Hand-over note after the customer visit: hospital medication delivery robot

The customer leases and services transport equipment for hospitals. They want a self-driving robot that takes medication from the pharmacy to the wards, so that nurses stop fetching it. They plan about 50 a year and maintain them with their own technicians. It's a premium product: safety and uptime come before price.

**Work**
- It carries 90 kg as three loads of 30 kg, each locked apart from the others. Two loads need 15 litres, one needs 25.
- Nobody should lift a load higher than 1.2 m.
- It travels at 0.6 m/s for 10 hours a day, drawing 180 W on average. The supply is 24 V.

**Building**
- Doors are 900 mm clear. It must turn round in a lift 1,300 mm wide.
- Lifts allow 350 kg for the laden robot.
- Ramps are 1:12. Lift sills stand up to 8 mm proud, and it may have to start against one.
- Lifts and doors answer on a 900 MHz radio link that is already installed.

**People**
- It shares corridors with patients. It must see them and slow down. If it still touches someone, it may press with no more than 400 N.
- Stop functions must reach ISO 13849 performance level d.
- Staff will lean on it or pull it: 300 N at any handhold must not tip it.
- With a flat battery, staff must be able to push it away, but it must never roll off on a ramp. Keyholders must still get the medication out.

**Care**
- Surfaces are wiped daily with disinfectant.
- Three litres spilt in one load must not reach the other loads or the electrics.
- Nobody may get at the medication by undoing fasteners from outside.
- One technician must reach batteries and electronics without emptying the medication spaces.

The designer's answer:

**What the building asks of the drive**

Laden, I allow 220 + 90 = 310 kg, or 3,040 N. A 1:12 ramp takes 252 N, and rolling about 60 N more.

1. **Two driven wheels in the middle, four castors at the corners.** The robot turns about its own centre, and its corners sweep a circle of about 1,140 mm. With the driven axle at one end, the far corners would sweep about 1,700 mm, too much for the lift.

2. **Sprung drive wheels, rigid castors.** At the foot or crest of the ramp the middle wheels must move 11.7 mm against the castors. Unsprung wheels would hang in the air. Sprung castors would let the tall body sway. Each arm swings 4° up and 5.5° down on a 170 mm radius, which gives 11.9 and 16.3 mm at the wheel. A 615 N spring stands over each wheel's shaft. With the arm's own weight, about 690 N rests on the tyre.

3. **29.9:1 in two spur stages.** A worm gear would resist being pushed when the robot is dead. The stages are 16:90 and 16:85 teeth in case-hardened 16MnCr5. A 0.64 N m motor then gives 17.9 N m at the wheel, 33.5 at peak.
   - The ramp needs 312 N / 2 × 0.075 m = 11.7 N m.
   - Starting with the drive wheels against an 8 mm sill, the front castors already on the raised floor behind it, needs about 755 N × 34 mm = 26 N m, and 29 if that floor is no higher. Gearing of 25:1 would give only 28 at peak.
   - At peak the last mesh carries 33.5 / 0.0425 = 790 N.
   - The outer wheel bearing, a 6204, sees at most about 2,500 N.

4. **One motor behind the axle, one ahead.** With brake and encoder each motor reaches past the robot's middle, so two on one line would collide. They lie 93 mm off the axle. Both arms still trail from one pivot line, so driving and braking change both wheel loads alike. Only the gear case is handed; covers, gears and shafts are common.

**Stopping, and being pushed**

5. **Spring-applied brakes with a held release.** Two brakes of 1 N m give 2 × 29.9 / 0.075 = 797 N, against 252 N on the ramp. A red lever opens both by Bowden cable, only while a hand holds it.

6. **A floating bumper ring.** Touch strips on a rigid skirt offer only 8 mm of rib, while braking from 0.2 m/s takes about 10 mm. So the whole ring hangs on eight rubber mounts, 12 N/mm together, and floats 30 mm fore and aft. Switches open after 4 mm, which leaves 16 mm, or 80 ms, for relay and brakes. An ABS skirt covers a welded frame of 3 mm aluminium.

7. **Slow down first.** Twenty sonars, a camera and two infrared line strobes are meant to bring the robot to 0.2 m/s before anything is near. A bought PL d safety relay reads stop buttons, touch edges and bumper switches, and drops the drive contactor.

**Three locked loads above a heavy battery**

8. **Drawers, not doors.** One door would expose all three loads, and shelves 550 mm deep are hard to reach into. Two drawers hold about 22 litres and one about 33. The top drawer's side rims are at 1,090 mm and the edge of its front at 1,133. Slides rated 120 kg a pair draw out 540 mm.

9. **Sprung hooks, lifted by servos.** A magnet lock would let go without current; a hook stays shut. An ejector pushes a freed drawer out 30 mm, so an unlatched one is seen. Side panel, rear panel and front wall hang on flush studs with their nuts inside. Screws in the front wall would lie behind the shell, but with the console unscrewed a hand could reach the upper ones. A steel door under two keys gives access to the hooks by hand. The control board lifts a hook only while the sensors see both other drawers shut: three loaded ones drawn out would leave 292 N m against a pull of 363.

10. **Each spill stays put.** A formed liner holds about 4 litres. Partitions separate the drawers, and a lock wall shuts off hooks, servos and fuses.

11. **Two 12 V, 100 Ah lead-acid batteries at the bottom.** They store 2.4 kWh; the day needs 1.8. Their 59 kg sits low and the mass limit allows it. They ride on a drawer of their own. Drawn out, that weight and the push of the drive springs would lift the far castors, so a hinged leg drops under the tray, its wheel 3.6 mm above the floor.

**Frame and skin**

12. **Steel below, aluminium above.** A 4.76 mm S235 plate with 50.8 × 76.2 × 3 tubes takes wheels and bumper. Deck, posts and roof are welded aluminium; notches in deck and roof locate the posts, which set the room for the slides.

13. **A one-piece front shell in 3 mm ABS.** An injection mould this tall can't pay at 50 a year; vacuum forming can, if every wall has draft. The shell hangs on four bobbins in keyholes, with two thumb screws behind the keyed door. Its wiring ends in one plug behind the console, with the antenna's lead beside it, so it lifts off while the drawers stay shut.

**Making**
- Flat and folded sheet: laser and brake. Bends share a 4 mm inside radius, except the thick pivot bracket and the bumper bands, which curve at 26 and 194 mm.
- Rails, posts, splices and pulls: sawn, then drilled in jigs.
- Gear cases and covers: milled from 6061, with the bearing seats open to the joint face.
- Shafts and gears: turned, hobbed where toothed, ground at the seats. The motor pinion's hub stands 0.6 mm above the tooth roots; the hob may run out into it.
- Shell, console, skirts, liners and cabinet top: vacuum-formed ABS, trimmed.
- Port surrounds, 600 a year: injection-moulded. Sonar horns and rings: moulded rubber.
- Bought: motors with brakes and encoders, bearings, castors, slides, batteries, sonars, locks, relay, computer, radio.

**Cables**
- Motor leads run free from the pivot line to each arm and rise through slots in the deck.
- Bumper leads have slack for the float.
- Bulkhead cables pass three grommets. Fixed leads follow the panels, clear of all that slides.

**Assembly**
1. Weld and coat the chassis and bumper frames; weld the upper frame.
2. Build each drive unit on the bench. Both shafts slide into the case together, in mesh.
3. Fit springs, drive units, stops, castors, mounts and switches.
4. Bolt on the upper frame; add slides, bulkhead, electronics and cables.
5. Slide in both bumper halves and splice them.
6. Fit side panel with locks, rear panel, top and loop rail.
7. Fit the drawers, then the loaded battery tray.
8. Hang the shell, plug it in, fit the console and hang the service door. Test the stop circuit with the wheels raised.

**Service:** console off, plug and antenna lead out, two thumb screws out, then lift the shell 14 mm, draw it forward off its keyholes and lift it over the bumper. The battery tray has its own key.

**Check against the brief**

| Target | Verdict |
|---|---|
| 90 kg in three locked loads; volumes | met: 30 kg each; 22, 22 and 33 litres, less about a tenth for the draft and walls of the higher liners |
| Lift below 1.2 m | met: 1,133 mm over the top drawer's front, 1,090 over its sides |
| 0.6 m/s | met: 0.79 m/s at rated motor speed |
| 10 h at 180 W, 24 V | met with new batteries, using 75 %; at 80 % of their capacity almost nothing is spare: (0.8 × 2,400 − 1,800) Wh / 10 h = 12 W for scanner and second contactor, whose draw must be measured. It is less still if the 100 Ah are rated at 5 A, as is usual, since 180 W takes 7.5 A; the batteries must then be larger or be replaced sooner |
| 900 mm door, 1,300 mm lift | met: 790 mm over the ribs, 1,140 mm circle |
| 350 kg laden | to be weighed with the ballast: 310 kg estimated without it |
| 1:12 ramp | torque met: 11.7 of 17.9 N m. Travel not shown: going straight, only 0.2 mm of upward travel is spare before the rubber stop, less than tolerances and wear can take; turning on the crest uses it all. Thinner upper buffers must give more; how much has to be worked out |
| 8 mm sill | to be tested: rolling adds 60 N / 2 × 0.075 m = 2.3 N m, so it takes about 28 of 33.5 N m, or 31 if the floor behind the sill is no higher, and it needs dry grip |
| 900 MHz link | to be tested on site, with a bought 900 MHz radio |
| Sees people and slows down | not yet met: the scanner named below must be added, and slowing in time tested |
| 400 N on touch | to be tested: about 12 × 22 = 264 N fore and aft at 0.2 m/s |
| PL d | not yet met: the relay is rated so, the whole chain is still to be validated. A second contactor must be added in series, as one that welds would defeat every stop; its place and leads have to be worked out |
| 300 N without tipping | not yet met, and to be tested: 363 N m at the loop. Empty, the weight holds 546 N m sideways, but only about 2,160 N × 0.2 m = 430 N m backward, just after reversing, when the rear castors point forward, and the lean takes more off. Ballast low at the front must be added, its size worked out within the lift's spare 40 kg. The control board frees only one drawer at a time, and the ballast must suffice with it open: each loaded one takes 294 N × 0.54 m = 159 N m off the sideways hold, and three would leave 3,040 N × 0.253 m − 3 × 159 = 292 N m |
| Pushed when dead, held on ramps | holding met: 797 against 252 N, for which the tyres need a grip of about 0.2. Pushing with the lever held is to be tested: on the level it takes about 60 N plus the motors' drag |
| Medication without power | met: keyed door to the hooks |
| Disinfectant | to be tested on formed ABS and the acrylic windows |
| 3 litre spill | not yet met, and to be tested: the liner holds about 4 litres level and empty; goods standing in it, and driving, leave less. Goods filling 15 of 22 litres can leave 4 × 7 / 22 = 1.3 litres, so the liner must rise almost to the drawer's rim. It then covers the slides' screws, which are driven from inside the drawer 40 mm up; how it goes in after them has to be worked out |
| No outside access | met: side panel, rear panel and front wall hang on flush studs with their nuts inside |
| Service with loads in place | met: the shell lifts off with the drawers shut, and the batteries have their own drawer and key |

Weak spots:
- From full speed the bumper can't stop the robot within its float; sonars and camera must slow it first. A PL d laser scanner in front, wired to the relay, must enforce this; its place and field have to be worked out. It won't look astern, so the relay, which takes speed and direction from both encoders, is set to stop the robot if it reverses faster than creep speed.
- Sideways the ring gives only 6 mm, and the middle 200 mm of each flank has no touch edge. That part hardly moves outward when the robot turns.
- Braking takes up to about 204 N off each drive wheel, so wet floors lengthen the stop. Creep and turning speeds must be cut until the float suffices on a wet ramp and sideways too; how far has to be tested.
- A hard pull can rock the empty robot about 2° sideways on its drive springs before its weight holds it. Backward it rocks almost 4°, and may then go over until ballast sized for this lean is in.
- Behind the keyed door nothing stops a keyholder from freeing a second drawer by hand before the first is shut. With three loaded ones out a pull can tip the robot, so a mechanical interlock that holds the others while one drawer is out must be worked out; a ban in the handbook isn't enough.

To the buyer: the model that follows doesn't contain the scanner, second contactor, ballast, drawer interlock, thinner buffers and higher liners yet. The robot mustn't meet patients before scanner, second contactor, lower speeds, ballast and interlock are in and the stop chain, slowing in time, touch force and stability are proven, nor carry medication before the liners are changed.

design.py (build123d, millimetres) builds the pieces and their assembly, and ends with product, the parts list, where each made piece names the folder of its shop programs. Its other words: bodies: what moves as one, the first standing still; joins: how the copies of a body hold; joints: a tree, each at 0 in the pose drawn; stops: copies that meet at the end of a range; couples: gears, screws, belts and cables; followers: pushed along until they touch; rolls: how it runs on the floor; springs: their two ends; cables: drawn only; order: each copy with the way it comes from, and how far; show: about six seconds of the product at work; along: threaded on before the wire is fixed; carries: the load of its use; yearly: how many are made in a year; spec: the ratings, loads, sizes and flows of such a product; drives: what moves each axis; tools: tool points with their payload. Part 1 of 5:

FILE: design.py
"""Hospital courier robot: a sprung differential drive under a formed front shell and a locked cabinet.

The robot drives toward -y, y = 0 is the drive axle, and +x is its left.
Large pieces that occur once have their origin on the floor under the middle of the axle.
"""
import math
from functools import cache

from build123d import *


# ---- Stock
THIN, SHEET, PLATE, THICK = 2.28, 3.04, 4.76, 6.35
BEND_R = 4
WALL, PANE = 3, 3  # formed ABS, acrylic
CLEAR = {3: 3.4, 4: 4.5, 5: 5.5, 6: 6.6, 8: 9}  # clearance holes, ISO 273 medium
CLINCH = {5: (6.4, 8.7, 2), 6: (8.7, 11, 4)}  # self-clinching nuts: hole, body, height
BUTTON_HOLE, STEM_HOLE, CLINCH_HOLE, RIVET_HOLE = 22.5, 10.2, CLINCH[5][0], 4.2  # 22 mm controls to IEC 60947-5-1; M10 stems; M5 self-clinching nuts; 4 mm rivets

# ---- Front shell
SHELL_BOTTOM, FACE_Y, DRAFT = 150, -315, 4
SHOULDER_X, SHOULDER_Z, SHOULDER_R, SHOULDER_EDGE_R, ROOT_R = 316, 1004, 32, 22, 10
SADDLE_R, SADDLE_Y = 15, (-290, -250)  # on top of the shoulders the root blend grows fuller
NOSE_Y, NOSE_X, BROW_R, TOWER_EDGE_R = -341, 145, 34, 17
WING_Y, WING_X, WING_R, COVE_R = -198, 257, 42, 38
CROWN_Z, CROWN_R, CROWN_TILT = 1410, 1100, 9
PANEL_RISE, PANEL_RAMP, PANEL_WIDE, PANEL_NARROW, PANEL_STEP_Z, PANEL_TOP_Z, PANEL_FADE = 3, 12, 129, 105, 633, 1333, 12
PANEL_Y = NOSE_Y - PANEL_RISE
WINDOW, WINDOW_Z, SLOT_L, SLOT_H, SLOT_Z = 128, 1043, 232, 42, (208, 514)
PORT_X, PORT_LOW, PORT_PITCH, PORT_SQUARE = 229, 280, 150, 126
SONAR_Z = [PORT_LOW + k * PORT_PITCH for k in (0, 1, 2, 4)]
LAMP_Z = PORT_LOW + 3 * PORT_PITCH
SIDE_Y, SIDE_RING_Z, SIDE_PORT_Z, SIDE_CUP_Z, SIDE_LAMP_Z = -192, (314, 806), 448, 592, 699
HORN_HOLE, HORN_DEPTH, RING_HOLE, SONAR_D, SONAR_L = 74, 40, 48, 41, 19
SONAR_RIM, HORN_LIP = 12, 1.5  # the horn's lip closes behind the transducer's rim
LAMP_HOLE = HORN_HOLE
STOP_AT, BUTTON_AT, BEACON_Y, ANTENNA_AT, RED_LAMP_AT = (217, -262), (271, -234), -282, (-97, -200), (214, 1082)
STRIP_TOP_Z, ANTENNA_L = 982, 250
BLOCK_REACH, BLOCK_Z, TOWER_BLOCK_Z = 44, (360, 650, 900), (1180, 1300)
BOBBIN_NECK, BOBBIN_HEAD, BOBBIN_L, KEYHOLE_SLOT, KEYHOLE_EYE, SHELL_LIFT = 8, 13.5, 7, 8.4, 14.5, 14  # the shell hangs in keyholes
GASKET, GASKET_FREE = 3, 4.5  # foam, squeezed by a third

# ---- Bumper
BUMPER_Z, BUMPER_LOW, BUMPER_DRAFT, BUMPER_CORNER_R, BUMPER_GAP = 168, 56, 3, 32, 3
BUMPER_X, BUMPER_Y, BUMPER_KNEE_X, BUMPER_CORNER_Y, NOTCH_X, NOTCH_Y = 380, -452, 190, -414, 82, -431
OPENING_X, OPENING_Y, OPENING_NOSE_Y = 357, -357, -377
RIB_Z, RIB_H, RIB_RISE, RIB_START_X, RIB_END_Y = (75, 112, 149), 28, 8, 120, -100
DISH_AT = [(s * x, y) for x, y in ((123, -419), (333, -384)) for s in (1, -1)]
JUNCTION_AT, NOTCH_SCREW_AT, CLAMP = (181, -383), (62, -402), (26, 18)

# ---- The bumper's frame, mounts and switches
FLOAT, SIDE_FLOAT = 30, 6  # to the chassis plate's edge; from its creep of 0.2 m/s the laden robot stops in 22
BAND_FROM, BAND_Z, STRIP_LEAD_AT, STRIP_LEAD_HOLE = 94, (60, 156), (160, 159), 3
TOP_WEB_X, TOP_WEB_Y, LOWER_WEB_X, LOWER_WEB_Y, CASTER_ROOM, TAB_W = 352, -400, 362, -390, 70, 28
SPLICE_W, SPLICE_T, SPLICE_L, SPLICE_X, SPLICE_SCREW_Y = 15.875, 12.7, 210, 365, (-20, -90)
MOUNT_AT, MOUNT_D, MOUNT_H, MOUNT_STUD = [(170, -325), (338, -100)], 20, 40, 12  # eight of 1.5 N/mm in shear
SWITCH_AT, SWITCH_BODY, SWITCH_L, SWITCH_SCREWS, ROLLER_D = (-33, -350), 31, 90, [(-20, -10), (-20, 10)], 18  # its lever's pivot; EN 50047

# ---- Chassis
CHASSIS_Z = 128
CHASSIS_TOP = CHASSIS_Z + PLATE
RAIL_W, RAIL_H, RAIL_WALL, RAIL_X, RAIL_FROM, RAIL_TO, CROSS_Y, BRIDGE_T = 50.8, 76.2, 3, 285, -295, 325, 215, 12.7
RAIL_SPAN = 2 * RAIL_X - RAIL_W
DECK_Z = CHASSIS_TOP + RAIL_H
DECK_TOP = DECK_Z + THICK
DECK_SCREW_Y, RIVET_NUT = (-270, -130, 60, 270), (6, 9, 14)  # thread, body, length
CASTER_Y, CASTER_D, CASTER_TRAIL, CASTER_HOLES = 285, 100, 32, (80, 60)
CASTER_AT = [(x, y) for y in (-CASTER_Y, CASTER_Y) for x in (RAIL_X, -RAIL_X)]

# ---- Drive unit: x runs from the axle to the motor, y up, z along the axle from the robot's middle
# The left motor lies behind the axle and the right one ahead of it, but both arms trail from one pivot line
WHEEL_D, WHEEL_W, TRACK, HUB_D, HUB_L = 150, 40, 340, 134, 28
WHEEL_IN = (TRACK - WHEEL_W) / 2
FIRST_M, MOTOR_TEETH, FIRST_TEETH, SECOND_M, LAY_TEETH, OUTPUT_TEETH, BACKLASH = 0.8, 16, 90, 1, 16, 85, 0.06
RATIO = FIRST_TEETH / MOTOR_TEETH * OUTPUT_TEETH / LAY_TEETH
LAY_X = SECOND_M * (LAY_TEETH + OUTPUT_TEETH) / 2
MOTOR_X = LAY_X + FIRST_M * (MOTOR_TEETH + FIRST_TEETH) / 2
MOTOR_FACE, SPLIT, STEP, FLOOR, CASE_FACE = 72, 91, 103.5, 123, 146
CASE_FROM, CASE_TO, CASE_HALF, CASE_R, PAD_TOP, PAD_HALF = -54, 136, 48, 14, 54, 32
PIVOT_AT, PIVOT_D, PIVOT_BOSS_R, BUSH_D, BUSH_L, BUSH_FLANGE = (170, 12), 16, 18, 20, 16, 1.9
CASE_MID = (SPLIT + CASE_FACE) / 2
BRACKET_IN = CASE_FACE - SPLIT + 4.5
BRACKET_SCREWS = [(x, CASE_MID + s * 12) for x in (152, 178) for s in (1, -1)]
COVER_SCREWS = [(-43, 38), (-43, -38), (36, 41), (36, -41), (127, 0)]
DOWELS = [(-45, -23), (100, 38)]
MOTOR_PCD, MOTOR_PILOT, MOTOR_L, BRAKE_L, ENCODER_L = 90, 50, 105, 30, 22
MOTOR_SCREWS = [(s * MOTOR_PCD / 8 ** 0.5, t * MOTOR_PCD / 8 ** 0.5) for s in (1, -1) for t in (1, -1)]
WHEEL_BEARING, LAY_BEARING, SEAL = (20, 28.6, 47, 14), (10, 15.1, 26, 8), (25, 40, 7)  # 6204, 6000, DIN 3760
SLEEVE_L, GEAR_W, FIRST_W, FIRST_SEAT, KEY, WHEEL_KEY_L, GEAR_KEY_L = 13, 16, 10, 12, 6, 20, 14
GEAR_Z = SPLIT + SLEEVE_L
PINION_PIN_Z = 85
BRAKE_PIVOT, BRAKE_PULL, BRAKE_LIFT = 39, 66, 10  # the brake's release lever: its pin, its cable, its angle
STOP_Y, LUG_TO, LUG_Y, BUFFER_D, BUFFER_T = 160, 175, (7, 17), 24, 12
STOP_L, STOP_D, STOP_WALL = 91, 12.7, 2
BUMP, DROOP = 4, 5.5  # 12 up and 16 down at the wheel; the crest and the foot of a 1:12 ramp ask for 11.7
SPRING_D, SPRING_WIRE, SPRING_COILS, SPRING_FITTED, SPRING_FREE, SPRING_POCKET = 50, 5.5, 5.5, 64, 96, 4  # 615 N, and 690 N on a wheel; the castors carry the rest
SPRING_Z = WHEEL_D / 2 + PAD_TOP - SPRING_POCKET

# ---- Cabinet
CABINET_X, CABINET_FRONT, CABINET_REAR, CABINET_LOW, CABINET_TOP = 333, -81, 329, 174, 1134  # inside the panels
BULKHEAD_Y = CABINET_FRONT - SHEET
SHELL_REAR = BULKHEAD_Y - GASKET
POST, POST_WALL, POST_R, ROOF_FLANGE = 25.4, 6.35, 5, 25
POST_X, POST_Y = CABINET_X - POST / 2, (CABINET_FRONT + POST / 2, CABINET_REAR - POST / 2)
ROOF_Z, PANELS_TOP = CABINET_TOP - SHEET, CABINET_TOP - 0.5
POST_L = PANELS_TOP - 0.5 - DECK_Z
SIDE_STUD_Z, REAR_STUD_Z, FLANGE_STUD_X = (310, 620, 1070), (345, 640, 870, 1100), 235  # flush studs, with their nuts inside the locked cabinet
SEAM_Z, SEAM, FRONT_FROM = (CABINET_LOW - 2, 507, 692, 942, CABINET_TOP + 1), 4, -54
PULL_Z, PULL_SCREW_Y = (499, 684, 934, 1114), (0, 250)
FLUSH_PULL_Y, FLUSH_PULL_Z, FLUSH_PULL_HOLE = (70, 230), 765, (84, 34)
TOP_H, TOP_RIM, TOP_HOLE = 15, 27, 12.5
LOOP_X, LOOP_Y, LOOP_Z, LOOP_D, LOOP_R, LOOP_POST_X = 298, (10, 280), 1211, 25.4, 70, 130
LOOP_POSTS = [(x, y) for y in LOOP_Y for x in (LOOP_POST_X, -LOOP_POST_X)]
REAR_SONARS = [(x, 400) for x in (240, 80, -80, -240)]  # in the battery bay
CONSOLE_W, CONSOLE_H, CONSOLE_Z, TERMINAL_HOLE, TERMINAL_SCREWS, VENT_X = 384, 204, 1268, (180, 110), (196, 90), 140
CONSOLE_ROOM, CONSOLE_SKIN = 57, 2.6  # the sheet thins over the bulge
CONSOLE_D = CONSOLE_ROOM + CONSOLE_SKIN

# ---- Drawers and locks
SLIDE_T, SLIDE_H, SLIDE_L, TRAVEL, SLIDE_RISE, SLIDE_SCREW_X = 19.5, 53, 660, 540, 40, (-290, 220)  # the slides take a side space of 19.1 to 19.9
STAGE, RUNNER_L = TRAVEL / 2, SLIDE_L - 60
BOX_Y = (CABINET_FRONT + CABINET_REAR) / 2
BOX_W = CABINET_REAR - CABINET_FRONT - 2 * POST - 2 * SLIDE_T
BOX_Z = (228, 520, 705, 955)  # the battery tray, then the drawers
BOX_BACK, TRAY_BACK, TRAY_H, SHALLOW_H, DEEP_H, CORNER_GAP = 238, 276, 110, 135, 200, 0.2
DRAWER_END = 18 - CABINET_X  # a drawer's own end wall stands behind the flush pulls
LINER_H, LINER_WALL, LINER_GAP, BLISTER_H = 28, 2, 1, 3
PARTITION_Z, PARTITION_FLANGE, PARTITION_STUD = [z - 12 for z in BOX_Z[1:]], 22, 14  # their top faces
LOCK_WALL_X, LOCK_WALL_Z, FLOOR_GROMMET_AT = 250, 434, (296, 205)
STRIKE_L, STRIKE_W, STRIKE_WINDOW, STRIKE_SCREWS = 42, 60, (22, 35), [(-24, -18), (-24, 18)]  # from the back of the box
HOOK_X, HOOK_DROP, SERVO_AT, SERVO_ARM, SERVO_SCREWS, UNLOCK = 316, 2, (-6.5, -44), 18, (34, -14), 22
HOOK_Z = [z - HOOK_DROP for z in BOX_Z[1:]]
HOOK_LIFT, HOOK_STOP, HOOK_EYE = 16, (-20, 23.9), (4, 23.9)  # the stop pin and the eye of the spring, from the pivot
HOOK_SPRING_D, HOOK_SPRING_WIRE, HOOK_SPRING_COILS, HOOK_SPRING_FITTED, HOOK_SPRING_FREE = 5, 0.5, 14, 18.5, 15.5
SENSORS, SENSOR_T, SENSOR_SCREWS = [(HOOK_X - 19, z + 64) for z in HOOK_Z], 10.8, (-12.7, 12.7)
EJECTORS, EJECTOR_T, EJECTOR_SCREWS, EJECT = [(HOOK_X, z + 40) for z in HOOK_Z], 14, (-10, 4), 30
LOCK_WEB_Y, LOCK_RAIL_Z, LOCK_STUD_Y = BOX_Y + 8, (440, 1040), BOX_Y + 34
KEY_LOCK_Z, LOCK_FLATS, CAM_SEAT, CAM_L, CAM_W, CAM_SQUARE = BOX_Z[0] + 26, 20, 23.5, 31.5, 20, 8
DOOR_Y, DOOR_Z, DOOR_LAP, DOOR_LOCKS = (-17, 126), (330, 980), 4, [(106, 620), (106, 860)]  # the service door's opening
HINGE_AT, HINGE_Z, HINGE_LEAF, HINGE_RIVET_Y, HINGE_RIVET_Z = (343, -27), (400, 910), 3, (-20, 30), (-18, 18)
BATTERY, BATTERY_X, STRAP_W, STRAP_SCREW_Z = (169, 306, 210), 85, 100, BOX_Z[0] + 92  # BCI group 27
BATTERY_Z = BOX_Z[0] + SHEET
BATTERY_END, STUD_AT = BATTERY_X + BATTERY[0] / 2 + 1, (24, 60)
TRAY_STUDS = [(s * (BATTERY_END + STUD_AT[0]), BOX_Y + t * STUD_AT[1]) for s in (1, -1) for t in (1, -1)]
TERMINAL_Y, PLUG_AT, PLUG_SCREWS, SOCKET_STUD = 115, (215, 285), (-18, 18), 34
KEY_SWITCH_AT, RELEASE_AT, CHARGE_AT, RELEASE_SCREWS = (250, 920), (250, 800), (250, 620), (-22, 22)
BOWDEN_AT, BOWDEN_HOLE = (321, 176), 16
GROMMETS, GROMMET_HOLE = {"bay": (244, 385), "power": (279, 480), "signal": (279, 605)}, 44

# ---- The battery tray's prop
PROP_X, PROP_Y, PROP_L, PROP_TAIL, PROP_END, PROP_STOP, PROP_PLAY = -250, 18, 216, 45, 12, 35, 0.5
PROP_WHEEL_D, PROP_WHEEL_W, CLEVIS_D, CLEVIS_HEAD, CLEVIS_PLAY, PROP_HOLE = 50, 13, 8, (14, 3), 0.3, 8.3
CLEVIS_GRIP = PROP_WHEEL_W + POST + 3 * CLEVIS_PLAY
PROP_Z = DECK_TOP + CLEVIS_HEAD[1] + PROP_WHEEL_W + 2 * CLEVIS_PLAY + POST / 2  # stowed, it lies on the deck

# ---- Rack and electronics
RACK_X, RACK_FRONT, RACK_TOP, RACK_SCREW_X, RACK_SCREW_Z, RACK_WINDOW_Y, RACK_WINDOW_Z = 123, -312, 1220, 143, (260, 620, 1100), -135, (400, 700, 960)
SHELF_Z, SHELF_REAR, SHELF_LIP, SHELF_SCREW_Y, SHELF_SCREW_RISE = (230, 536, 660, 1125), -172, 28, (-290, -194), 19
UNIT_X, UNIT_Y = 80, (-293, -191)
CAMERA_TILT, CAMERA_KNEE_Y, CAMERA_SCREWS, BRACKET_SCREW_Y = 30, -235, (22, 52), -205
CAGE_H, FAN_SCREWS = 170, 105  # 120 mm fan
SINK_Z, SINK_SCREW_AT = (262, 640), [(x, z) for z in (385, 630) for x in (104, -104)]
SINK_Y = BULKHEAD_Y - THICK
POWER_UNITS = {"contactor": (-57, 450), "safety": (57, 450), "12 V": (-57, 565), "5 V": (57, 565)}
POWER_SCREW = 43
WALL_UNITS, WALL_UNIT_SCREW = {"fuses": (45, 560), "diode": (45, 640)}, 28  # on the lock wall, facing the service door
SHELL_SOCKET_AT, SHELL_SOCKET_SCREWS, JACK_SCREWS, SHELL_PLUG = (-140, 1182), (-16, 16), (-26, 26), (20, 64, 34)
SPACER_H, BOARD_T = 8, 1.6
DRIVE_BOARD, CONTROL_BOARD, SONAR_BOARD, BOARD_MARGIN = (100, 90), (130, 160), (80, 120), 5
DRIVE_BOARD_AT, CONTROL_BOARD_AT, REAR_SONAR_BOARD_AT = [(57, 320), (-57, 320)], (222, 800), (200, 570)
CARRIER_Z, CARRIER_PITCH = 1245, 88  # two sonar boards stay with the shell
DRIVE_PLUGS = {"supply": (-30, -37), "motor": (12, -37), "brake": (28, 38), "control": (-12, 38)}
CONTROL_PLUGS = {name: (-56 if k < 8 else 56, 59.5 - 17 * (k % 8)) for k, name in enumerate((
    "computer", "sonar", "rear sonar", "left drive", "right drive", "left encoder", "right encoder", "supply",
    "power", "contactor", "safety", "charge", "buttons", "left lamps", "right lamps", "beacon"))} | {"locks": (-18, -72), "drawers": (14, -72), "back-off": (35, -72)}
SONAR_PLUGS = [(x, 39 - 19 * k) for x in (-32, 32) for k in range(4)]
SONAR_BUS = [(-8, -53), (8, -53)]

SIDES = (1, -1)
UP, DOWN, LEFT, RIGHT, AHEAD, ASTERN = (0, 0, 1), (0, 0, -1), (1, 0, 0), (-1, 0, 0), (0, -1, 0), (0, 1, 0)


# ---------------------------------------------------------------- Sketch and feature helpers
def tan(angle):
    return math.tan(math.radians(angle))


def level(z):
    return Plane.XY.offset(z)


def facing(y):
    """The plane at y with coordinates (x, z); it looks ahead."""
    return Plane.XZ.offset(-y)


def beside(x):
    """The plane at x with coordinates (y, z); it looks to the left."""
    return Plane.YZ.offset(x)


def at(point, way=UP, x_dir=None):
    """The place at point whose z looks along way; on a wall, its y looks up."""
    across = Vector(UP).cross(Vector(way))
    return Plane(point, x_dir or (across if across.length > 0.5 else LEFT), way).location


def corners(width, height):
    return [(s * width / 2, t * height / 2) for t in SIDES for s in SIDES]


def mirrored(half):
    """A whole outline from its +x half."""
    return [*half, *[(-x, y, *r) for x, y, *r in half[::-1]]]


def outline(points, plane=Plane.XY):
    """A polygon of (x, y) or (x, y, corner radius)."""
    with BuildSketch() as sketch:
        turn = sum(a[0] * b[1] - a[1] * b[0] for a, b in zip(points, [*points[1:], points[0]]))
        Polygon(*[p[:2] for p in (points if turn > 0 else points[::-1])], align=None)
        for x, y, radius in (p for p in points if len(p) > 2):
            fillet(sketch.vertices().sort_by_distance((x, y, 0))[0], radius)
    return plane * sketch.sketch


def rectangle(x0, x1, y0, y1, radius=0, plane=Plane.XY):
    return outline([(x, y, radius) if radius else (x, y) for x, y in ((x0, y0), (x1, y0), (x1, y1), (x0, y1))], plane)


def circles(points, diameter, plane=Plane.XY):
    with BuildSketch() as sketch:
        with Locations(*points):
            Circle(diameter / 2)
    return plane * sketch.sketch


def slots(points, length, width, plane=Plane.XY):
    with BuildSketch() as sketch:
        with Locations(*points):
            SlotOverall(length, width)
    return plane * sketch.sketch


def double_d(points, diameter, flats, plane=Plane.XY):
    """A lock's barrel or its hole: the flats keep it from turning."""
    with BuildSketch() as sketch:
        with Locations(*points):
            Circle(diameter / 2)
        with Locations(*points):
            Rectangle(flats, diameter + 2, mode=Mode.INTERSECT)
    return plane * sketch.sketch


def shifted(points, distance, closed=False):
    """The polyline that lies distance to the left of points."""
    spots, out = [Vector(*p[:2]) for p in points], []
    for k, spot in enumerate(spots):
        ways = [spot - spots[k - 1]] * (closed or k > 0) + [spots[(k + 1) % len(spots)] - spot] * (closed or k < len(spots) - 1)
        first, last = (Vector(-w.Y, w.X).normalized() for w in (ways[0], ways[-1]))
        moved = spot + (first + last) * (distance / (1 + first.dot(last)))
        out.append((moved.X, moved.Y))
    return out


def folded(points, thickness, plane, radius=BEND_R):
    """The section of a bent sheet: one face runs through points, and the metal lies to their left."""
    near, far = list(points), shifted(points, thickness)
    for k in range(1, len(points) - 1):
        a, b, c = (Vector(*p) for p in points[k - 1:k + 2])
        left = (b - a).cross(c - b).Z > 0
        near[k], far[k] = (*near[k], radius + thickness * left), (*far[k], radius + thickness * (not left))
    return outline(near + far[::-1], plane)


def turn(profile, mode=Mode.ADD):
    """Revolves (r, z) or (r, z, corner radius) about z."""
    revolve(outline(profile, Plane.XZ), Axis.Z, mode=mode)


def pierce(sketch, reach=8):
    """Cuts a sketch through the wall that it lies on."""
    extrude(sketch, reach, both=True, mode=Mode.SUBTRACT)


def sink(sketch, depth):
    """Cuts a sketch into the face that it lies on."""
    extrude(sketch, -depth, mode=Mode.SUBTRACT)


def blind(places, diameter, depth, core, drilled):
    """Blind holes at places: diameter to depth, then the drill's core to its point."""
    profile = [(0, 0), (diameter / 2, 0), (diameter / 2, -depth), (core / 2, -depth), (core / 2, -drilled), (0, -drilled - core / 2 / tan(59))]
    for place in places:
        plane = Plane(place)
        revolve(outline(profile, Plane(plane.origin, plane.x_dir, -plane.y_dir)), Axis(plane.origin, plane.z_dir), mode=Mode.SUBTRACT)


def hexagon(flats, plane=Plane.XY):
    with BuildSketch() as sketch:
        RegularPolygon(flats / 2, 6, major_radius=False)
    return plane * sketch.sketch


def involute(module, teeth, plane):
    """A spur gear's outline at 20 degrees of pressure, with a tooth on +x."""
    pitch = module * teeth / 2
    base, tip, root = pitch * math.cos(math.radians(20)), pitch + module, pitch - 1.25 * module
    unwound = lambda r: math.sqrt(max(r * r / base / base - 1, 0)) - math.acos(min(base / r, 1))
    half = lambda r: (math.pi * module / 2 - BACKLASH) / 2 / pitch + unwound(pitch) - unwound(r)
    spot = lambda r, a: (r * math.cos(a), r * math.sin(a))
    foot, step, edges = max(base, root + 0.3 * module), 2 * math.pi / teeth, []
    gap = half(foot) + 0.12 * module / root
    for a in (k * step for k in range(teeth)):
        for s in SIDES:
            edges.append(Edge.make_three_point_arc(*(spot(r, a + s * half(r)) for r in (foot, pitch, tip))))
            edges.append(Edge.make_line(spot(root, a + s * gap), spot(foot, a + s * half(foot))))
        edges.append(Edge.make_line(spot(tip, a - half(tip)), spot(tip, a + half(tip))))
        edges.append(Edge.make_line(spot(root, a + gap), spot(root, a + step - gap)))
    face = Face(Wire(edges))
    return plane * (face if face.normal_at().Z > 0 else -face)


# ---------------------------------------------------------------- Places on the shell
def on_face(side, z):
    return at((side * PORT_X, FACE_Y, z), AHEAD)


def on_side(side, z):
    return at((side * (SHOULDER_X + (SIDE_Y - FACE_Y) * tan(DRAFT)), SIDE_Y, z), (side, -tan(DRAFT), 0))


def on_shoulder(side, x, y):
    return at((side * x, y, SHOULDER_Z + (y - FACE_Y) * tan(DRAFT)), (0, -tan(DRAFT), 1))


def on_crown(x, y):
    ridge = at((0, y, CROWN_Z + (y - SHELL_REAR) * tan(CROWN_TILT)), (0, -tan(CROWN_TILT), 1))
    return ridge * Pos(0, 0, -CROWN_R) * Rot(0, math.degrees(math.asin(x / CROWN_R)), 0) * Pos(0, 0, CROWN_R)


def drafted_x(x, from_y, y, inset):
    """Where a side wall that starts at (x, from_y) stands at y."""
    return x + (y - from_y) * tan(DRAFT) - inset / math.cos(math.radians(DRAFT))


FRONT_PORTS = [on_face(s, z) for s in SIDES for z in SONAR_Z]
PORTS = FRONT_PORTS + [on_side(s, SIDE_PORT_Z) for s in SIDES]
CUPS = [on_side(s, SIDE_CUP_Z) for s in SIDES]
SIDE_RINGS = [on_side(s, z) for s in SIDES for z in SIDE_RING_Z]
REAR_RINGS = [at((x, CABINET_REAR + SHEET, z), ASTERN) for x, z in REAR_SONARS]
SONARS = [p * Pos(0, 0, -HORN_DEPTH) for p in PORTS + CUPS] + [p * Pos(0, 0, 1) for p in SIDE_RINGS + REAR_RINGS]
LAMPS = [on_face(s, LAMP_Z) for s in SIDES] + [on_side(s, SIDE_LAMP_Z) for s in SIDES]
SURROUNDS = PORTS + [p * Rot(0, 0, 90) for p in LAMPS[2:]]
STOPS = [on_shoulder(s, *STOP_AT) for s in SIDES]
BUTTONS = [on_shoulder(s, *BUTTON_AT) for s in SIDES]
BEACON, ANTENNA = on_crown(0, BEACON_Y), on_crown(*ANTENNA_AT)
RED_LAMPS = [at((s * RED_LAMP_AT[0], WING_Y, RED_LAMP_AT[1]), AHEAD) for s in SIDES]
BLOCK_X = drafted_x(SHOULDER_X, FACE_Y, SHELL_REAR, WALL) - BLOCK_REACH
TOWER_BLOCK_X = drafted_x(WING_X, WING_Y, SHELL_REAR, WALL) - BLOCK_REACH
CORNER_Y = FACE_Y + SHOULDER_EDGE_R
CORNER_X = drafted_x(SHOULDER_X, FACE_Y, CORNER_Y, SHOULDER_EDGE_R)


# ---------------------------------------------------------------- Front shell and its fittings
@cache
def shell_body(inset=0, past=0):
    """The shell's outer form, or with inset the room inside it, which runs past the open back and bottom."""
    rear, low = SHELL_REAR + past, SHELL_BOTTOM - past
    face, nose, wing = FACE_Y + inset, NOSE_Y + inset, WING_Y + inset
    wall = lambda x, from_y, y: (drafted_x(x, from_y, y, inset), y)
    uprights = lambda part, y: [e for e in part.edges().filter_by(Axis.Z) if abs(e.center().Y - y) < 0.001]
    top_edges = lambda part: max(part.faces(), key=lambda f: f.center().Z).edges()
    with BuildPart() as shoulders:
        extrude(outline(mirrored([wall(SHOULDER_X, FACE_Y, face), wall(SHOULDER_X, FACE_Y, rear)]), level(low)), SHOULDER_Z)
        split(bisect_by=Plane(on_shoulder(1, 0, FACE_Y)).offset(-inset), keep=Keep.BOTTOM)
        fillet([e for e in top_edges(shoulders) if abs(e.center().X) > NOSE_X], SHOULDER_R - inset)
        fillet(uprights(shoulders, face), SHOULDER_EDGE_R - inset)
    with BuildPart() as tower:
        half = [wall(NOSE_X, NOSE_Y, nose), (*wall(NOSE_X, NOSE_Y, wing), COVE_R + inset), wall(WING_X, WING_Y, wing), wall(WING_X, WING_Y, rear)]
        extrude(outline(mirrored(half), level(low)), CROWN_Z)
        with BuildSketch(Plane((0, SHELL_REAR, CROWN_Z), LEFT, (0, -1, -tan(CROWN_TILT))).offset(-300)):
            with Locations((0, -CROWN_R)):
                Circle(CROWN_R - inset)
        extrude(amount=900, mode=Mode.INTERSECT)
        fillet([e for e in top_edges(tower) if abs(e.center().Y - nose) < 0.001], BROW_R - inset)
        fillet([e for e in top_edges(tower) if abs(e.center().X) > WING_X - 10], WING_R - inset)
        fillet(uprights(tower, nose), TOWER_EDGE_R - inset)
    root = lambda y, s=1: Vector(s * drafted_x(NOSE_X, NOSE_Y, y, inset), y, SHOULDER_Z + (y - FACE_Y) * tan(DRAFT) - inset / math.cos(math.radians(DRAFT)))
    start, full = SADDLE_Y
    with BuildPart() as saddle:
        add([shoulders.part, tower.part])
        split(bisect_by=facing(full), keep=Keep.BOTTOM)
        fillet([saddle.edges().filter_by(GeomType.LINE).sort_by_distance(root(full + 5, s))[0] for s in SIDES], SADDLE_R + inset)
    with BuildPart() as run_out:
        corner = (saddle.part - shoulders.part - tower.part).faces().filter_by(Plane.XZ).sort_by_distance(root(full))[0]
        loft([corner, Pos(root(start) - root(full)) * corner.scale(0.9 * (ROOT_R + inset) / (SADDLE_R + inset), about=root(full))])
        mirror(about=Plane.YZ)
    with BuildPart() as body:
        add([shoulders.part, tower.part])
        fillet([e for e in uprights(body, face) if abs(e.center().X) < PORT_X], ROOT_R + inset)
        add([saddle.part, run_out.part])
    return body.part


@cache
def shell_form(inset=0, past=0):
    """The body with the raised panel on its nose."""
    def edge(step, fade, y):
        step += inset * math.tan(math.atan2(PANEL_RISE, PANEL_RAMP) / 2)
        wide, narrow, z = PANEL_WIDE - step, PANEL_NARROW - step, PANEL_STEP_Z - step
        return outline(mirrored([(wide, SHELL_BOTTOM - past), (wide, z), (narrow, z), (narrow, PANEL_TOP_Z - fade)]), facing(y + inset))

    with BuildPart() as form:
        add(shell_body(inset, past))
        loft([edge(0, 0, NOSE_Y), edge(PANEL_RAMP, PANEL_FADE, PANEL_Y)], ruled=True)
    return form.part


def shell_back(inset=0):
    """The shell's outline at its open back."""
    return shell_body(inset).faces().sort_by(Axis.Y)[-1]


def square(size, radius, plane):
    return rectangle(-size / 2, size / 2, -size / 2, size / 2, radius, plane).face()


def disc(diameter, plane):
    return circles([(0, 0)], diameter, plane).face()


def front_openings():
    """The camera's window, the strobes' slots, the sonar ports and the turn lamps."""
    return [square(WINDOW, 12, Plane(at((0, PANEL_Y, WINDOW_Z), AHEAD))), *slots([(0, z) for z in SLOT_Z], SLOT_L, SLOT_H, facing(PANEL_Y)).faces(),
            *[square(PORT_SQUARE, 8, Plane(place)) for place in FRONT_PORTS], *[disc(LAMP_HOLE, Plane(place)) for place in LAMPS[:2]]]


def side_openings(side):
    """Port, lamp, horn and two rings."""
    plane = lambda z: Plane(on_side(side, z))
    holes = [(SIDE_CUP_Z, HORN_HOLE), *[(z, RING_HOLE) for z in SIDE_RING_Z]]
    return [*[square(PORT_SQUARE, 8, plane(z)) for z in (SIDE_PORT_Z, SIDE_LAMP_Z)], *[disc(diameter, plane(z)) for z, diameter in holes]]


SHELL_HOLES = [(place, d) for places, d in (([*STOPS, *BUTTONS, BEACON], BUTTON_HOLE), ([*RED_LAMPS, ANTENNA], STEM_HOLE)) for place in places]


def make_front_shell():
    with BuildPart() as shell:
        add(shell_form())
        add(shell_form(WALL, 5), mode=Mode.SUBTRACT)
        pierce(front_openings() + side_openings(1) + side_openings(-1), 6)
        pierce([disc(diameter, Plane(place)) for place, diameter in SHELL_HOLES], 6)
    return shell.part


def make_shell_gasket():
    with BuildPart() as gasket:
        extrude(shell_back(-1), GASKET_FREE, ASTERN)
        extrude(shell_back(5), GASKET_FREE, ASTERN, mode=Mode.SUBTRACT)
        split(bisect_by=level(CABINET_LOW))
    return gasket.part


BLOCK_T, BLOCK_L, INSERT_HOLE = 25.4, 30, (6, 10)


def make_shell_block():
    """Bonded inside the shell's side wall; the boss stands through the gasket's gap."""
    edge = [(-10, 0), (20, 0), (20 + GASKET * 2, -GASKET, 8), (BLOCK_REACH, -GASKET), (BLOCK_REACH - BLOCK_L * tan(DRAFT), -GASKET - BLOCK_L), (-10, -GASKET - BLOCK_L)]
    with BuildPart() as block:
        extrude(outline(edge, level(-BLOCK_T / 2)), BLOCK_T)
        blind([at((0, 0, 0), ASTERN)], INSERT_HOLE[0], 1, *INSERT_HOLE)
    return block.part


def make_shell_bobbin():
    """Screwed to a block, it drops into a keyhole of the bulkhead; its cone draws the shell onto the gasket."""
    neck, head, bore = BOBBIN_NECK / 2, BOBBIN_HEAD / 2, CLEAR[5] / 2
    with BuildPart() as bobbin:
        turn([(bore, 0), (neck, 0), (neck, SHEET), (head, SHEET + (head - neck) * tan(30)), (head, BOBBIN_L), (bore, BOBBIN_L)])
    return bobbin.part


def make_port_surround():
    """Its plate lies flush in the shell; the two ears are bonded behind the wall."""
    half = PORT_SQUARE / 2 - 1
    with BuildPart() as surround:
        extrude(rectangle(-half, half, -half, half, 7, level(-WALL)), WALL, taper=1)
        for s in SIDES:
            extrude(rectangle(-45, 45, *sorted((s * (half - 2), s * (half + 9))), 3, level(-WALL)), -2, taper=1)
        pierce(circles([(0, 0)], HORN_HOLE))
    return surround.part


def make_sonar_horn():
    """Rubber: it buttons into its hole, and holds the transducer between two lips, clear of the shell's vibration. The rear lip has a lead-in."""
    neck, seat = HORN_HOLE / 2, SONAR_D / 2 - 0.6
    back = -HORN_DEPTH - SONAR_RIM
    with BuildPart() as horn:
        turn([(neck - 2.5, 1.2), (neck + 3, 1.2), (neck + 3, 0), (neck, 0), (neck, -WALL), (neck + 0.8, -WALL), (neck + 0.8, -WALL - 1), (neck - 1.2, -WALL - 4),
              (seat + 2.5, -HORN_DEPTH), (seat + 2.5, back - 2 * HORN_LIP), (seat, back - 2 * HORN_LIP), (seat - HORN_LIP, back - HORN_LIP), (seat - HORN_LIP, back), (seat, back),
              (seat, -HORN_DEPTH), (seat - 1, -HORN_DEPTH), (seat - 1, -HORN_DEPTH + 2), (neck - 3, -WALL - 2)])
    return horn.part


def make_sonar_ring():
    neck, seat = RING_HOLE / 2, SONAR_D / 2 - 0.6
    with BuildPart() as ring:
        turn([(seat - 1, 2.5), (neck + 4.5, 2.5, 1.5), (neck + 4.5, 0), (neck, 0), (neck, -SHEET), (neck + 0.8, -SHEET), (neck + 0.8, -SHEET - 1), (seat + 2, -7), (seat + 2, -10), (seat, -10), (seat, 1), (seat - 1, 1)])
    return ring.part


def make_window():
    with BuildPart() as pane:
        extrude(rectangle(-WINDOW / 2 - 10, WINDOW / 2 + 10, -WINDOW / 2 - 10, WINDOW / 2 + 10, 12), PANE)
    return pane.part


def make_slot_window():
    with BuildPart() as pane:
        extrude(rectangle(-SLOT_L / 2 - 0.5, SLOT_L / 2 + 0.5, -SLOT_H / 2 - 10, SLOT_H / 2 + 10, 12), PANE)
    return pane.part


@cache
def console_form(inset=0):
    """The console's bulge on its sheet; z looks astern from the back of the gasket."""
    w, h, r = (size - inset * (1 - tan(5)) for size in (CONSOLE_W / 2, CONSOLE_H / 2, 30))
    with BuildPart() as form:
        extrude(rectangle(-290, 290, -155, 165, plane=level(-10)), 10 + WALL - inset)
        extrude(rectangle(-w, w, -h, h, r, level(WALL - inset)), CONSOLE_ROOM if inset else CONSOLE_D - WALL, taper=5)
        fillet(form.faces().sort_by(Axis.Z)[-1].edges(), 7 if inset else 7 + CONSOLE_SKIN)
        fillet(form.faces().filter_by(Plane.XY).sort_by(Axis.Z)[1].inner_wires()[0].edges(), 3 + inset)
    return form.part


CONSOLE = at((0, BULKHEAD_Y, CONSOLE_Z), ASTERN)
CONSOLE_SCREWS = [(s * TOWER_BLOCK_X, z - CONSOLE_Z) for s in SIDES for z in TOWER_BLOCK_Z]
SPEAKER_SCREWS = [(VENT_X, -42), (VENT_X, 42)]
VENTS = [(s * VENT_X, y) for s in SIDES for y in range(-24, 25, 12)]


def console_edge():
    """The tower's outline above the cabinet."""
    return CONSOLE.inverse() * Pos(0, GASKET, 0) * shell_back().split(level(CABINET_TOP + 1))


def console_openings():
    face, (w, h) = level(CONSOLE_D), TERMINAL_HOLE
    return [rectangle(-w / 2, w / 2, -h / 2, h / 2, 7, face), slots(VENTS, 50, 7, face)]


def make_console():
    with BuildPart() as console:
        add(console_form())
        add(console_form(WALL), mode=Mode.SUBTRACT)
        extrude(console_edge(), CONSOLE_D + 1, UP, mode=Mode.INTERSECT)
        for opening in console_openings():
            pierce(opening)
        pierce(circles(corners(*TERMINAL_SCREWS) + SPEAKER_SCREWS, CLEAR[4], level(CONSOLE_D)))
        pierce(circles(CONSOLE_SCREWS, CLEAR[6]))
    return console.part


# ---------------------------------------------------------------- Bumper
BUMPER_EDGE = [(NOTCH_X - 1, NOTCH_Y, -4), (NOTCH_X, BUMPER_Y, 9), (BUMPER_KNEE_X, BUMPER_Y, 200), (BUMPER_X, BUMPER_CORNER_Y, BUMPER_CORNER_R)]  # a negative radius is hollow
TOP_WEB_Z, LOWER_WEB_Z = BUMPER_Z - WALL - SPLICE_T, CHASSIS_Z - MOUNT_H  # their top faces
DISH_Z = TOP_WEB_Z + WALL
SPLICE_SCREWS = mirrored([(SPLICE_X, y) for y in SPLICE_SCREW_Y])


@cache
def bumper_form(inset=0, past=0):
    low = BUMPER_LOW - past
    edge = mirrored([*BUMPER_EDGE, (BUMPER_X, 30, 15)])
    grown = (BUMPER_Z - low) * tan(BUMPER_DRAFT) - inset
    foot = [(*p, abs(r) + (grown if r > 0 else 4 - grown)) for p, (_, _, r) in zip(shifted(edge, -grown, True), edge)]
    with BuildPart() as dish:
        top, floor = BUMPER_Z - inset, DISH_Z - inset
        turn([(0, floor), (17.5 + inset * 0.8, floor, 1.5 + inset), (20 + inset * 0.8, top, 5.5 - inset), (26, top), (26, top + 5), (0, top + 5)])
    with BuildPart() as form:
        extrude(outline(foot, level(low)), BUMPER_Z - inset - low, taper=BUMPER_DRAFT)
        fillet(form.faces().sort_by(Axis.Z)[-1].edges(), 5.5 - inset)
        with Locations(*DISH_AT):
            add(dish.part, mode=Mode.SUBTRACT)
    return form.part


def bumper_opening():
    return outline(mirrored([(NOSE_X + 15, OPENING_NOSE_Y, 12), (NOSE_X + 30, OPENING_Y, 12), (OPENING_X, OPENING_Y, 35), (OPENING_X, 20)]), level(BUMPER_Z))


def make_bumper():
    with BuildPart() as bumper:
        add(bumper_form())
        add(bumper_form(WALL, 5), mode=Mode.SUBTRACT)
        split(bisect_by=facing(-BUMPER_GAP / 2))
        pierce(bumper_opening())
        pierce(circles(DISH_AT, CLEAR[6], level(DISH_Z)))
        pierce(circles(mirrored([JUNCTION_AT]) + SPLICE_SCREWS, CLEAR[6], level(BUMPER_Z)))
        pierce(circles(mirrored([STRIP_LEAD_AT]), STRIP_LEAD_HOLE, facing(BUMPER_Y)))
        pierce(circles(mirrored([NOTCH_SCREW_AT]), CLEAR[4], level(BUMPER_Z)))
    return bumper.part


def make_bumper_strip(side):
    """Bought by the metre: three pressure-sensitive ribs on one backing, laid round a corner."""
    out = lambda z, rise: (BUMPER_Y - (BUMPER_Z - z) * tan(BUMPER_DRAFT) - rise, z)
    with BuildLine() as path:
        knee, corner = BUMPER_EDGE[2:]
        Polyline((RIB_START_X, BUMPER_Y), knee[:2], corner[:2], (BUMPER_X, RIB_END_Y))
        for x, y, radius in (knee, corner):
            fillet(path.vertices().sort_by_distance((x, y, 0))[0], radius)
    with BuildPart() as strip:
        with BuildSketch(beside(RIB_START_X)):
            with BuildLine():
                ends = [z + s * RIB_H / 2 for z in RIB_Z for s in (-1, 1)]
                Polyline(out(ends[0], 2), out(ends[0], 0), out(ends[-1], 0), out(ends[-1], 2))
                for z in RIB_Z:
                    ThreePointArc(out(z - RIB_H / 2, 2), out(z, 2 + RIB_RISE), out(z + RIB_H / 2, 2))
                for low, high in zip(ends[1::2], ends[2::2]):
                    Line(out(low, 2), out(high, 2))
            make_face()
        sweep(path=path.wire())
        if side < 0:
            mirror(about=Plane.YZ, mode=Mode.REPLACE)
    return strip.part


def make_bumper_plate():
    """The kick plate in the bumper's notch."""
    face, half = NOTCH_Y - 7, NOTCH_X - 11
    with BuildPart() as plate:
        extrude(folded([(face, BUMPER_LOW), (face, BUMPER_Z), (NOTCH_SCREW_AT[1] + 10, BUMPER_Z)], THIN, Plane.YZ), half, both=True)
        pierce(circles(mirrored([NOTCH_SCREW_AT]), CLEAR[4], level(BUMPER_Z)))
    return plate.part


def make_plate_clamp():
    w, l = CLAMP
    with BuildPart() as clamp:
        extrude(rectangle(-w / 2, w / 2, -l / 2, l / 2, 2), THICK)
        pierce(circles([(0, 0)], CLEAR[4]))
    return clamp.part


def band_line(inset):
    """From the notch round a corner to the end of a leg, inset from the bumper's top edge."""
    knee, corner = BUMPER_EDGE[2:]
    start, first, second, end = shifted([(BAND_FROM, BUMPER_Y), knee, corner, (BUMPER_X, -BUMPER_GAP / 2)], inset)
    return [start, (*first, knee[2] - inset), (*second, corner[2] - inset), end]


BAND_OUT, BAND_IN = band_line(WALL), band_line(WALL + SHEET)
WEB_EDGE = [(BAND_FROM - 6, NOTCH_Y + WALL, 2), (BAND_FROM - 6, BAND_IN[0][1], 2), *BAND_IN[1:]]


def make_bumper_band():
    """It backs the skirt behind the touch ribs, and ends the float against the chassis plate; turned over, it fits the other corner."""
    with BuildPart() as band:
        extrude(outline(BAND_OUT + BAND_IN[::-1]), (BAND_Z[1] - BAND_Z[0]) / 2, both=True)
    return band.part


def make_top_web():
    """Welded between two bands; the bumper's dishes and the splices are screwed to it."""
    with BuildPart() as web:
        extrude(outline(mirrored([*WEB_EDGE, (TOP_WEB_X, -BUMPER_GAP / 2), (TOP_WEB_X, OPENING_Y, 30), (290, OPENING_Y - 8, 30), (215, TOP_WEB_Y, 30)])), -SHEET)
        pierce(circles(DISH_AT + SPLICE_SCREWS, CLINCH[6][0]))
    return web.part


def make_lower_web():
    """Welded between two bands, and clear of the castors over the whole float; its tabs hang on the rubber mounts, and its inner edge works the switch."""
    (front_x, front_y), (side_x, side_y), half = *MOUNT_AT, TAB_W / 2
    side_tab = [(LOWER_WEB_X, side_y + half, 8), (side_x - half, side_y + half, half - 1), (side_x - half, side_y - half, half - 1), (LOWER_WEB_X, side_y - half, 8)]
    front_tab = [(front_x + half, LOWER_WEB_Y, 8), (front_x + half, front_y + half, half - 1), (front_x - half, front_y + half, half - 1), (front_x - half, LOWER_WEB_Y, 8)]
    with BuildPart() as web:
        extrude(outline(mirrored([*WEB_EDGE, (LOWER_WEB_X, -BUMPER_GAP / 2), *side_tab, (LOWER_WEB_X, LOWER_WEB_Y, CASTER_ROOM), *front_tab])), -SHEET)
        pierce(circles(mirrored(MOUNT_AT), CLEAR[6]))
    return web.part


def make_bumper_splice():
    """Between ledge and top web, it joins both bumpers into one ring."""
    with BuildPart() as splice:
        extrude(rectangle(-SPLICE_W / 2, SPLICE_W / 2, -SPLICE_L / 2, SPLICE_L / 2), SPLICE_T)
        pierce(circles([(0, s * y) for s in SIDES for y in SPLICE_SCREW_Y], CLEAR[6]), SPLICE_T)
    return splice.part


# ---------------------------------------------------------------- Cabinet
POST_AT = [(s * POST_X, y) for s in SIDES for y in POST_Y]
SLIDE_Z = [z + SLIDE_RISE for z in BOX_Z]
FRONT_STUDS = [(s * POST_X, z) for z in REAR_STUD_Z for s in SIDES]  # through the same holes of the posts as at the rear
SIDE_STUDS, REAR_STUDS = [(y, z) for y in POST_Y for z in SIDE_STUD_Z], [*[(-POST_X, z) for z in REAR_STUD_Z], (POST_X, REAR_STUD_Z[0])]
FLANGE_STUDS = [*[(FLANGE_STUD_X, z - PARTITION_STUD) for z in PARTITION_Z], (FLANGE_STUD_X, CABINET_TOP - ROOF_FLANGE + 8)]  # the lock wall hides the left post
THUMB_SCREWS, BOBBINS = [(BLOCK_X, z) for z in BLOCK_Z[::2]], [(BLOCK_X, BLOCK_Z[1]), *[(-BLOCK_X, z) for z in BLOCK_Z]]
RACK_SCREWS = [(s * RACK_SCREW_X, z) for s in SIDES for z in RACK_SCREW_Z]
TRAY_PLUG_SCREWS = [(PLUG_AT[0] + dy, PLUG_AT[1]) for dy in PLUG_SCREWS]
SHORT_STUDS = [(LOCK_STUD_Y, z) for z in HOOK_Z] + [(PLUG_AT[0] + s * SOCKET_STUD, PLUG_AT[1]) for s in SIDES]  # lock rail, battery socket
PANEL_RIVETS, DOOR_RIVETS = ([(HINGE_AT[1] + y, z + dz) for z in HINGE_Z for dz in HINGE_RIVET_Z] for y in HINGE_RIVET_Y)
WALL_UNIT_SCREWS = [(y + s * WALL_UNIT_SCREW, z) for y, z in WALL_UNITS.values() for s in SIDES]
NOTCH_AT = CABINET_X - POST, CABINET_FRONT + POST, CABINET_REAR - POST  # the inner faces of the posts: x, front y, rear y
DECK_SCREWS = [(s * RAIL_X, y) for s in SIDES for y in DECK_SCREW_Y]
DECK_CABLES, DECK_SLOT = (62, -150), (104, 44)


def board_holes(size, centre=(0, 0)):
    return [(centre[0] + x, centre[1] + y) for x, y in corners(size[0] - 2 * BOARD_MARGIN, size[1] - 2 * BOARD_MARGIN)]


def make_deck():
    """Its notches and the roof's set the posts, and so the slides' side space."""
    x, front, rear = NOTCH_AT
    with BuildPart() as deck:
        extrude(outline(mirrored([(RACK_X - 8, -250, 5), (RACK_X - 8, RAIL_FROM, 3), (x, RAIL_FROM, 20), (x, front, 2), (CABINET_X, front, 1), (CABINET_X, rear, 1), (x, rear, 2), (x, CABINET_REAR, 1)]), level(DECK_Z)), THICK)
        pierce(circles(DECK_SCREWS, CLEAR[6], level(DECK_Z)))
        pierce(circles(mirrored([(CASE_MID, 0)]), 34, level(DECK_Z)))
        pierce(slots(mirrored([DECK_CABLES]), *DECK_SLOT, level(DECK_Z)))
        pierce(slots([(CABINET_X, BOWDEN_AT[1])], 2 * (CABINET_X - BOWDEN_AT[0]) + BOWDEN_HOLE, BOWDEN_HOLE, level(DECK_Z)))
    return deck.part

def make_post():
    """Tapped through both walls for the slides, and drilled for the studs of panels and bulkhead."""
    with BuildPart() as post:
        extrude(rectangle(-POST / 2, POST / 2, -POST / 2, POST / 2, POST_R), POST_L)
        inner = POST / 2 - POST_WALL
        extrude(rectangle(-inner, inner, -inner, inner), POST_L, mode=Mode.SUBTRACT)
        pierce(circles([(0, z - DECK_Z) for z in SLIDE_Z], 5, Plane.XZ), POST)
        pierce(circles([(0, z - DECK_Z) for z in REAR_STUD_Z], CLEAR[6], Plane.XZ), POST)
        pierce(circles([(0, z - DECK_Z) for z in SIDE_STUD_Z], CLEAR[6], Plane.YZ), POST)
    return post.part


def make_roof():
    """Its two flanges span between the posts, and carry whoever leans on the loop."""
    x, notch_front, notch_rear = NOTCH_AT
    relief, (front, rear), low = BEND_R + SHEET + 2, (CABINET_FRONT + 0.5, CABINET_REAR), CABINET_TOP - ROOF_FLANGE
    with BuildPart() as roof:
        extrude(outline(mirrored([(x, front + relief), (x, notch_front, 2), (CABINET_X, notch_front, 1), (CABINET_X, notch_rear, 1), (x, notch_rear, 2), (x, rear - relief)]), level(ROOF_Z)), SHEET)
        extrude(folded([(rear, low), (rear, CABINET_TOP), (front, CABINET_TOP), (front, low)], SHEET, Plane.YZ), x - 16, both=True)
        pierce(circles(LOOP_POSTS, CLEAR[6], level(ROOF_Z)))
        pierce(circles(FLANGE_STUDS[-1:], CLEAR[5], facing(rear)))
    return roof.part


def make_partition():
    """It shuts a drawer off from what lies below; z = 0 is its top face."""
    x, notch_front, notch_rear = NOTCH_AT
    relief, front, doorway, low = BEND_R + THIN + 2, CABINET_FRONT + 0.5, 3 - CABINET_X, -PARTITION_FLANGE
    with BuildPart() as partition:
        extrude(outline([(LOCK_WALL_X, front + relief), (LOCK_WALL_X, CABINET_REAR - relief), (-x, CABINET_REAR - relief), (-x, notch_rear, 2), (doorway + relief, notch_rear),
                         (doorway + relief, notch_front), (-x, notch_front, 2), (-x, front + relief)]), -THIN)
        extrude(folded([(CABINET_REAR, low), (CABINET_REAR, 0), (front, 0), (front, low)], THIN, beside(3 - x)), LOCK_WALL_X + x - 3)
        extrude(folded([(0, 0), (doorway, 0), (doorway, low)], THIN, facing(notch_rear - 3)), notch_rear - notch_front - 6)
        pierce(circles([(FLANGE_STUD_X, -PARTITION_STUD)], CLEAR[5], facing(CABINET_REAR)))
    return partition.part


def make_lock_wall():
    """With its floor it shuts hooks, servos and fuses off from drawers and batteries; only slides, strikes, ejectors and the sensors' light pass it."""
    x, notch_front, notch_rear = NOTCH_AT
    face, floor, front, rear = beside(LOCK_WALL_X), level(LOCK_WALL_Z), CABINET_FRONT + 0.5, CABINET_REAR - 0.5
    with BuildPart() as wall:
        extrude(folded([(LOCK_WALL_X, ROOF_Z), (LOCK_WALL_X, LOCK_WALL_Z), (CABINET_X - 0.5, LOCK_WALL_Z)], THIN, facing(rear)), rear - front)
        extrude(rectangle(x, CABINET_X + SHEET - 1, DOOR_Y[0] + 1, DOOR_Y[1] - 1, 1, floor), THIN)
        for y, s in zip((notch_front, notch_rear), SIDES):
            pierce(rectangle(x, CABINET_X + 5, *sorted((y, y - s * 2 * POST)), 2, floor))
            pierce(rectangle(*sorted((y - s * (POST - BEND_R - SHEET - 1), y - s * 2 * POST)), CABINET_TOP - ROOF_FLANGE - 1, CABINET_TOP + 5, 2, face))
            for z in SLIDE_Z[1:]:
                pierce(rectangle(*sorted((y - s, y + s * (SLIDE_T + 1))), z - SLIDE_H / 2 - 1, z + SLIDE_H / 2 + 1, 1, face))
        for z, (_, ejector), (_, sensor) in zip(BOX_Z[1:], EJECTORS, SENSORS):
            pierce(rectangle(BOX_Y - STRIKE_W / 2 - 1.5, BOX_Y + STRIKE_W / 2 + 1.5, z - 11, z + 1.5, 1, face))
            pierce(rectangle(LOCK_WEB_Y - EJECTOR_T - 1.5, LOCK_WEB_Y + 1.5, ejector - EJECTOR_T / 2 - 1.5, ejector + EJECTOR_T / 2 + 1.5, 1, face))
            pierce(rectangle(LOCK_WEB_Y + SHEET - 1.5, LOCK_WEB_Y + SHEET + SENSOR_T + 1.5, sensor - 11, sensor + 11, 1, face))
        pierce(circles(WALL_UNIT_SCREWS, CLEAR[4], face))
        pierce(circles([FLOOR_GROMMET_AT], GROMMET_HOLE, floor))
    return wall.part


def make_bulkhead():
    """The cabinet's front wall; its flange covers the corner post beside the drawers."""
    with BuildPart() as wall:
        extrude(folded([(CABINET_X, CABINET_FRONT), (-CABINET_X, CABINET_FRONT), (-CABINET_X, FRONT_FROM - 2)], SHEET, level(CABINET_LOW)), PANELS_TOP - CABINET_LOW)
        face = facing(BULKHEAD_Y)
        pierce(rectangle(-RAIL_X - RAIL_W / 2 - 2, RAIL_X + RAIL_W / 2 + 2, CABINET_LOW - 10, DECK_TOP + 1, 3, face))
        pierce(circles(SINK_SCREW_AT, CLEAR[5], face))
        pierce(circles(FRONT_STUDS, 5, face))
        pierce(circles(THUMB_SCREWS, CLEAR[6], face))
        for x, z in BOBBINS:
            foot = z + (KEYHOLE_SLOT - BOBBIN_NECK) / 2
            pierce(circles([(x, foot)], KEYHOLE_SLOT, face))
            pierce(rectangle(x - KEYHOLE_SLOT / 2, x + KEYHOLE_SLOT / 2, foot, z + SHELL_LIFT, plane=face))
            pierce(circles([(x, z + SHELL_LIFT)], KEYHOLE_EYE, face))
        pierce(circles(GROMMETS.values(), GROMMET_HOLE, face))
        pierce(circles(RACK_SCREWS, CLINCH_HOLE, face))
        pierce(circles(board_holes(CONTROL_BOARD, CONTROL_BOARD_AT) + board_holes(SONAR_BOARD, REAR_SONAR_BOARD_AT), 3, face))
    return wall.part


def make_side_panel():
    """Nothing on it comes off from outside."""
    face = beside(CABINET_X)
    with BuildPart() as panel:
        extrude(rectangle(BULKHEAD_Y, CABINET_REAR + SHEET, CABINET_LOW, PANELS_TOP, 2, face), SHEET)
        pierce(rectangle(*DOOR_Y, *DOOR_Z, 8, face))
        pierce(circles(SIDE_STUDS + SHORT_STUDS, 5, face))
        pierce(circles(PANEL_RIVETS, RIVET_HOLE, face))
        pierce(circles([(RELEASE_AT[0], RELEASE_AT[1] + dz) for dz in RELEASE_SCREWS], CLEAR[4], face))
        pierce(circles([RELEASE_AT, CHARGE_AT], BUTTON_HOLE, face))
        pierce(double_d([(BOX_Y, KEY_LOCK_Z), KEY_SWITCH_AT], BUTTON_HOLE, LOCK_FLATS + 0.3, face))
    return panel.part


def make_service_door():
    """Steel, under two keys: behind it a hand reaches the fuses, the tails of the hooks and the shell's two thumb screws, and pushes the battery tray off its plug."""
    face = beside(CABINET_X + SHEET)
    with BuildPart() as door:
        extrude(rectangle(DOOR_Y[0] - DOOR_LAP, DOOR_Y[1] + 2 * DOOR_LAP, DOOR_Z[0] - 2 * DOOR_LAP, DOOR_Z[1] + 2 * DOOR_LAP, 8, face), SHEET)
        pierce(circles(DOOR_RIVETS, RIVET_HOLE, face))
        pierce(double_d(DOOR_LOCKS, BUTTON_HOLE, LOCK_FLATS + 0.3, face))
    return door.part


def make_rear_panel():
    face = facing(CABINET_REAR + SHEET)
    with BuildPart() as panel:
        extrude(rectangle(-CABINET_X + 0.5, CABINET_X - 0.5, CABINET_LOW, PANELS_TOP, 2, face), SHEET)
        pierce(circles(REAR_STUDS + FLANGE_STUDS, 5, face))
        pierce(circles(REAR_SONARS, RING_HOLE, face))
        pierce(slots([(x, z) for x in (-80, 0, 80) for z in (300, 315, 330, 440, 455, 470)], 60, 6, face))  # air for the batteries
    return panel.part


@cache
def top_form(inset=0, past=0):
    """A rim round a shallow tray; z = 0 lies on the roof."""
    def plan(step, radius, z):
        return rectangle(-CABINET_X - SHEET + step, CABINET_X + SHEET - step, CABINET_FRONT + 0.5 + step, CABINET_REAR + SHEET - step, radius, level(z))

    with BuildPart() as form:
        extrude(plan(inset - past * tan(DRAFT), 10 - inset + past * tan(DRAFT), -past), TOP_H - inset + past, taper=DRAFT)
        extrude(plan(TOP_RIM - inset * tan(30), 22 + inset * tan(30), TOP_H - inset), WALL - TOP_H, taper=30, mode=Mode.SUBTRACT)
        rim, floor = form.faces().filter_by(Plane.XY).sort_by(Axis.Z)[:0:-1]
        fillet(floor.edges(), 2 + inset)
        fillet(form.faces().sort_by(Axis.Z)[-1].edges(), 5 - inset)
    return form.part
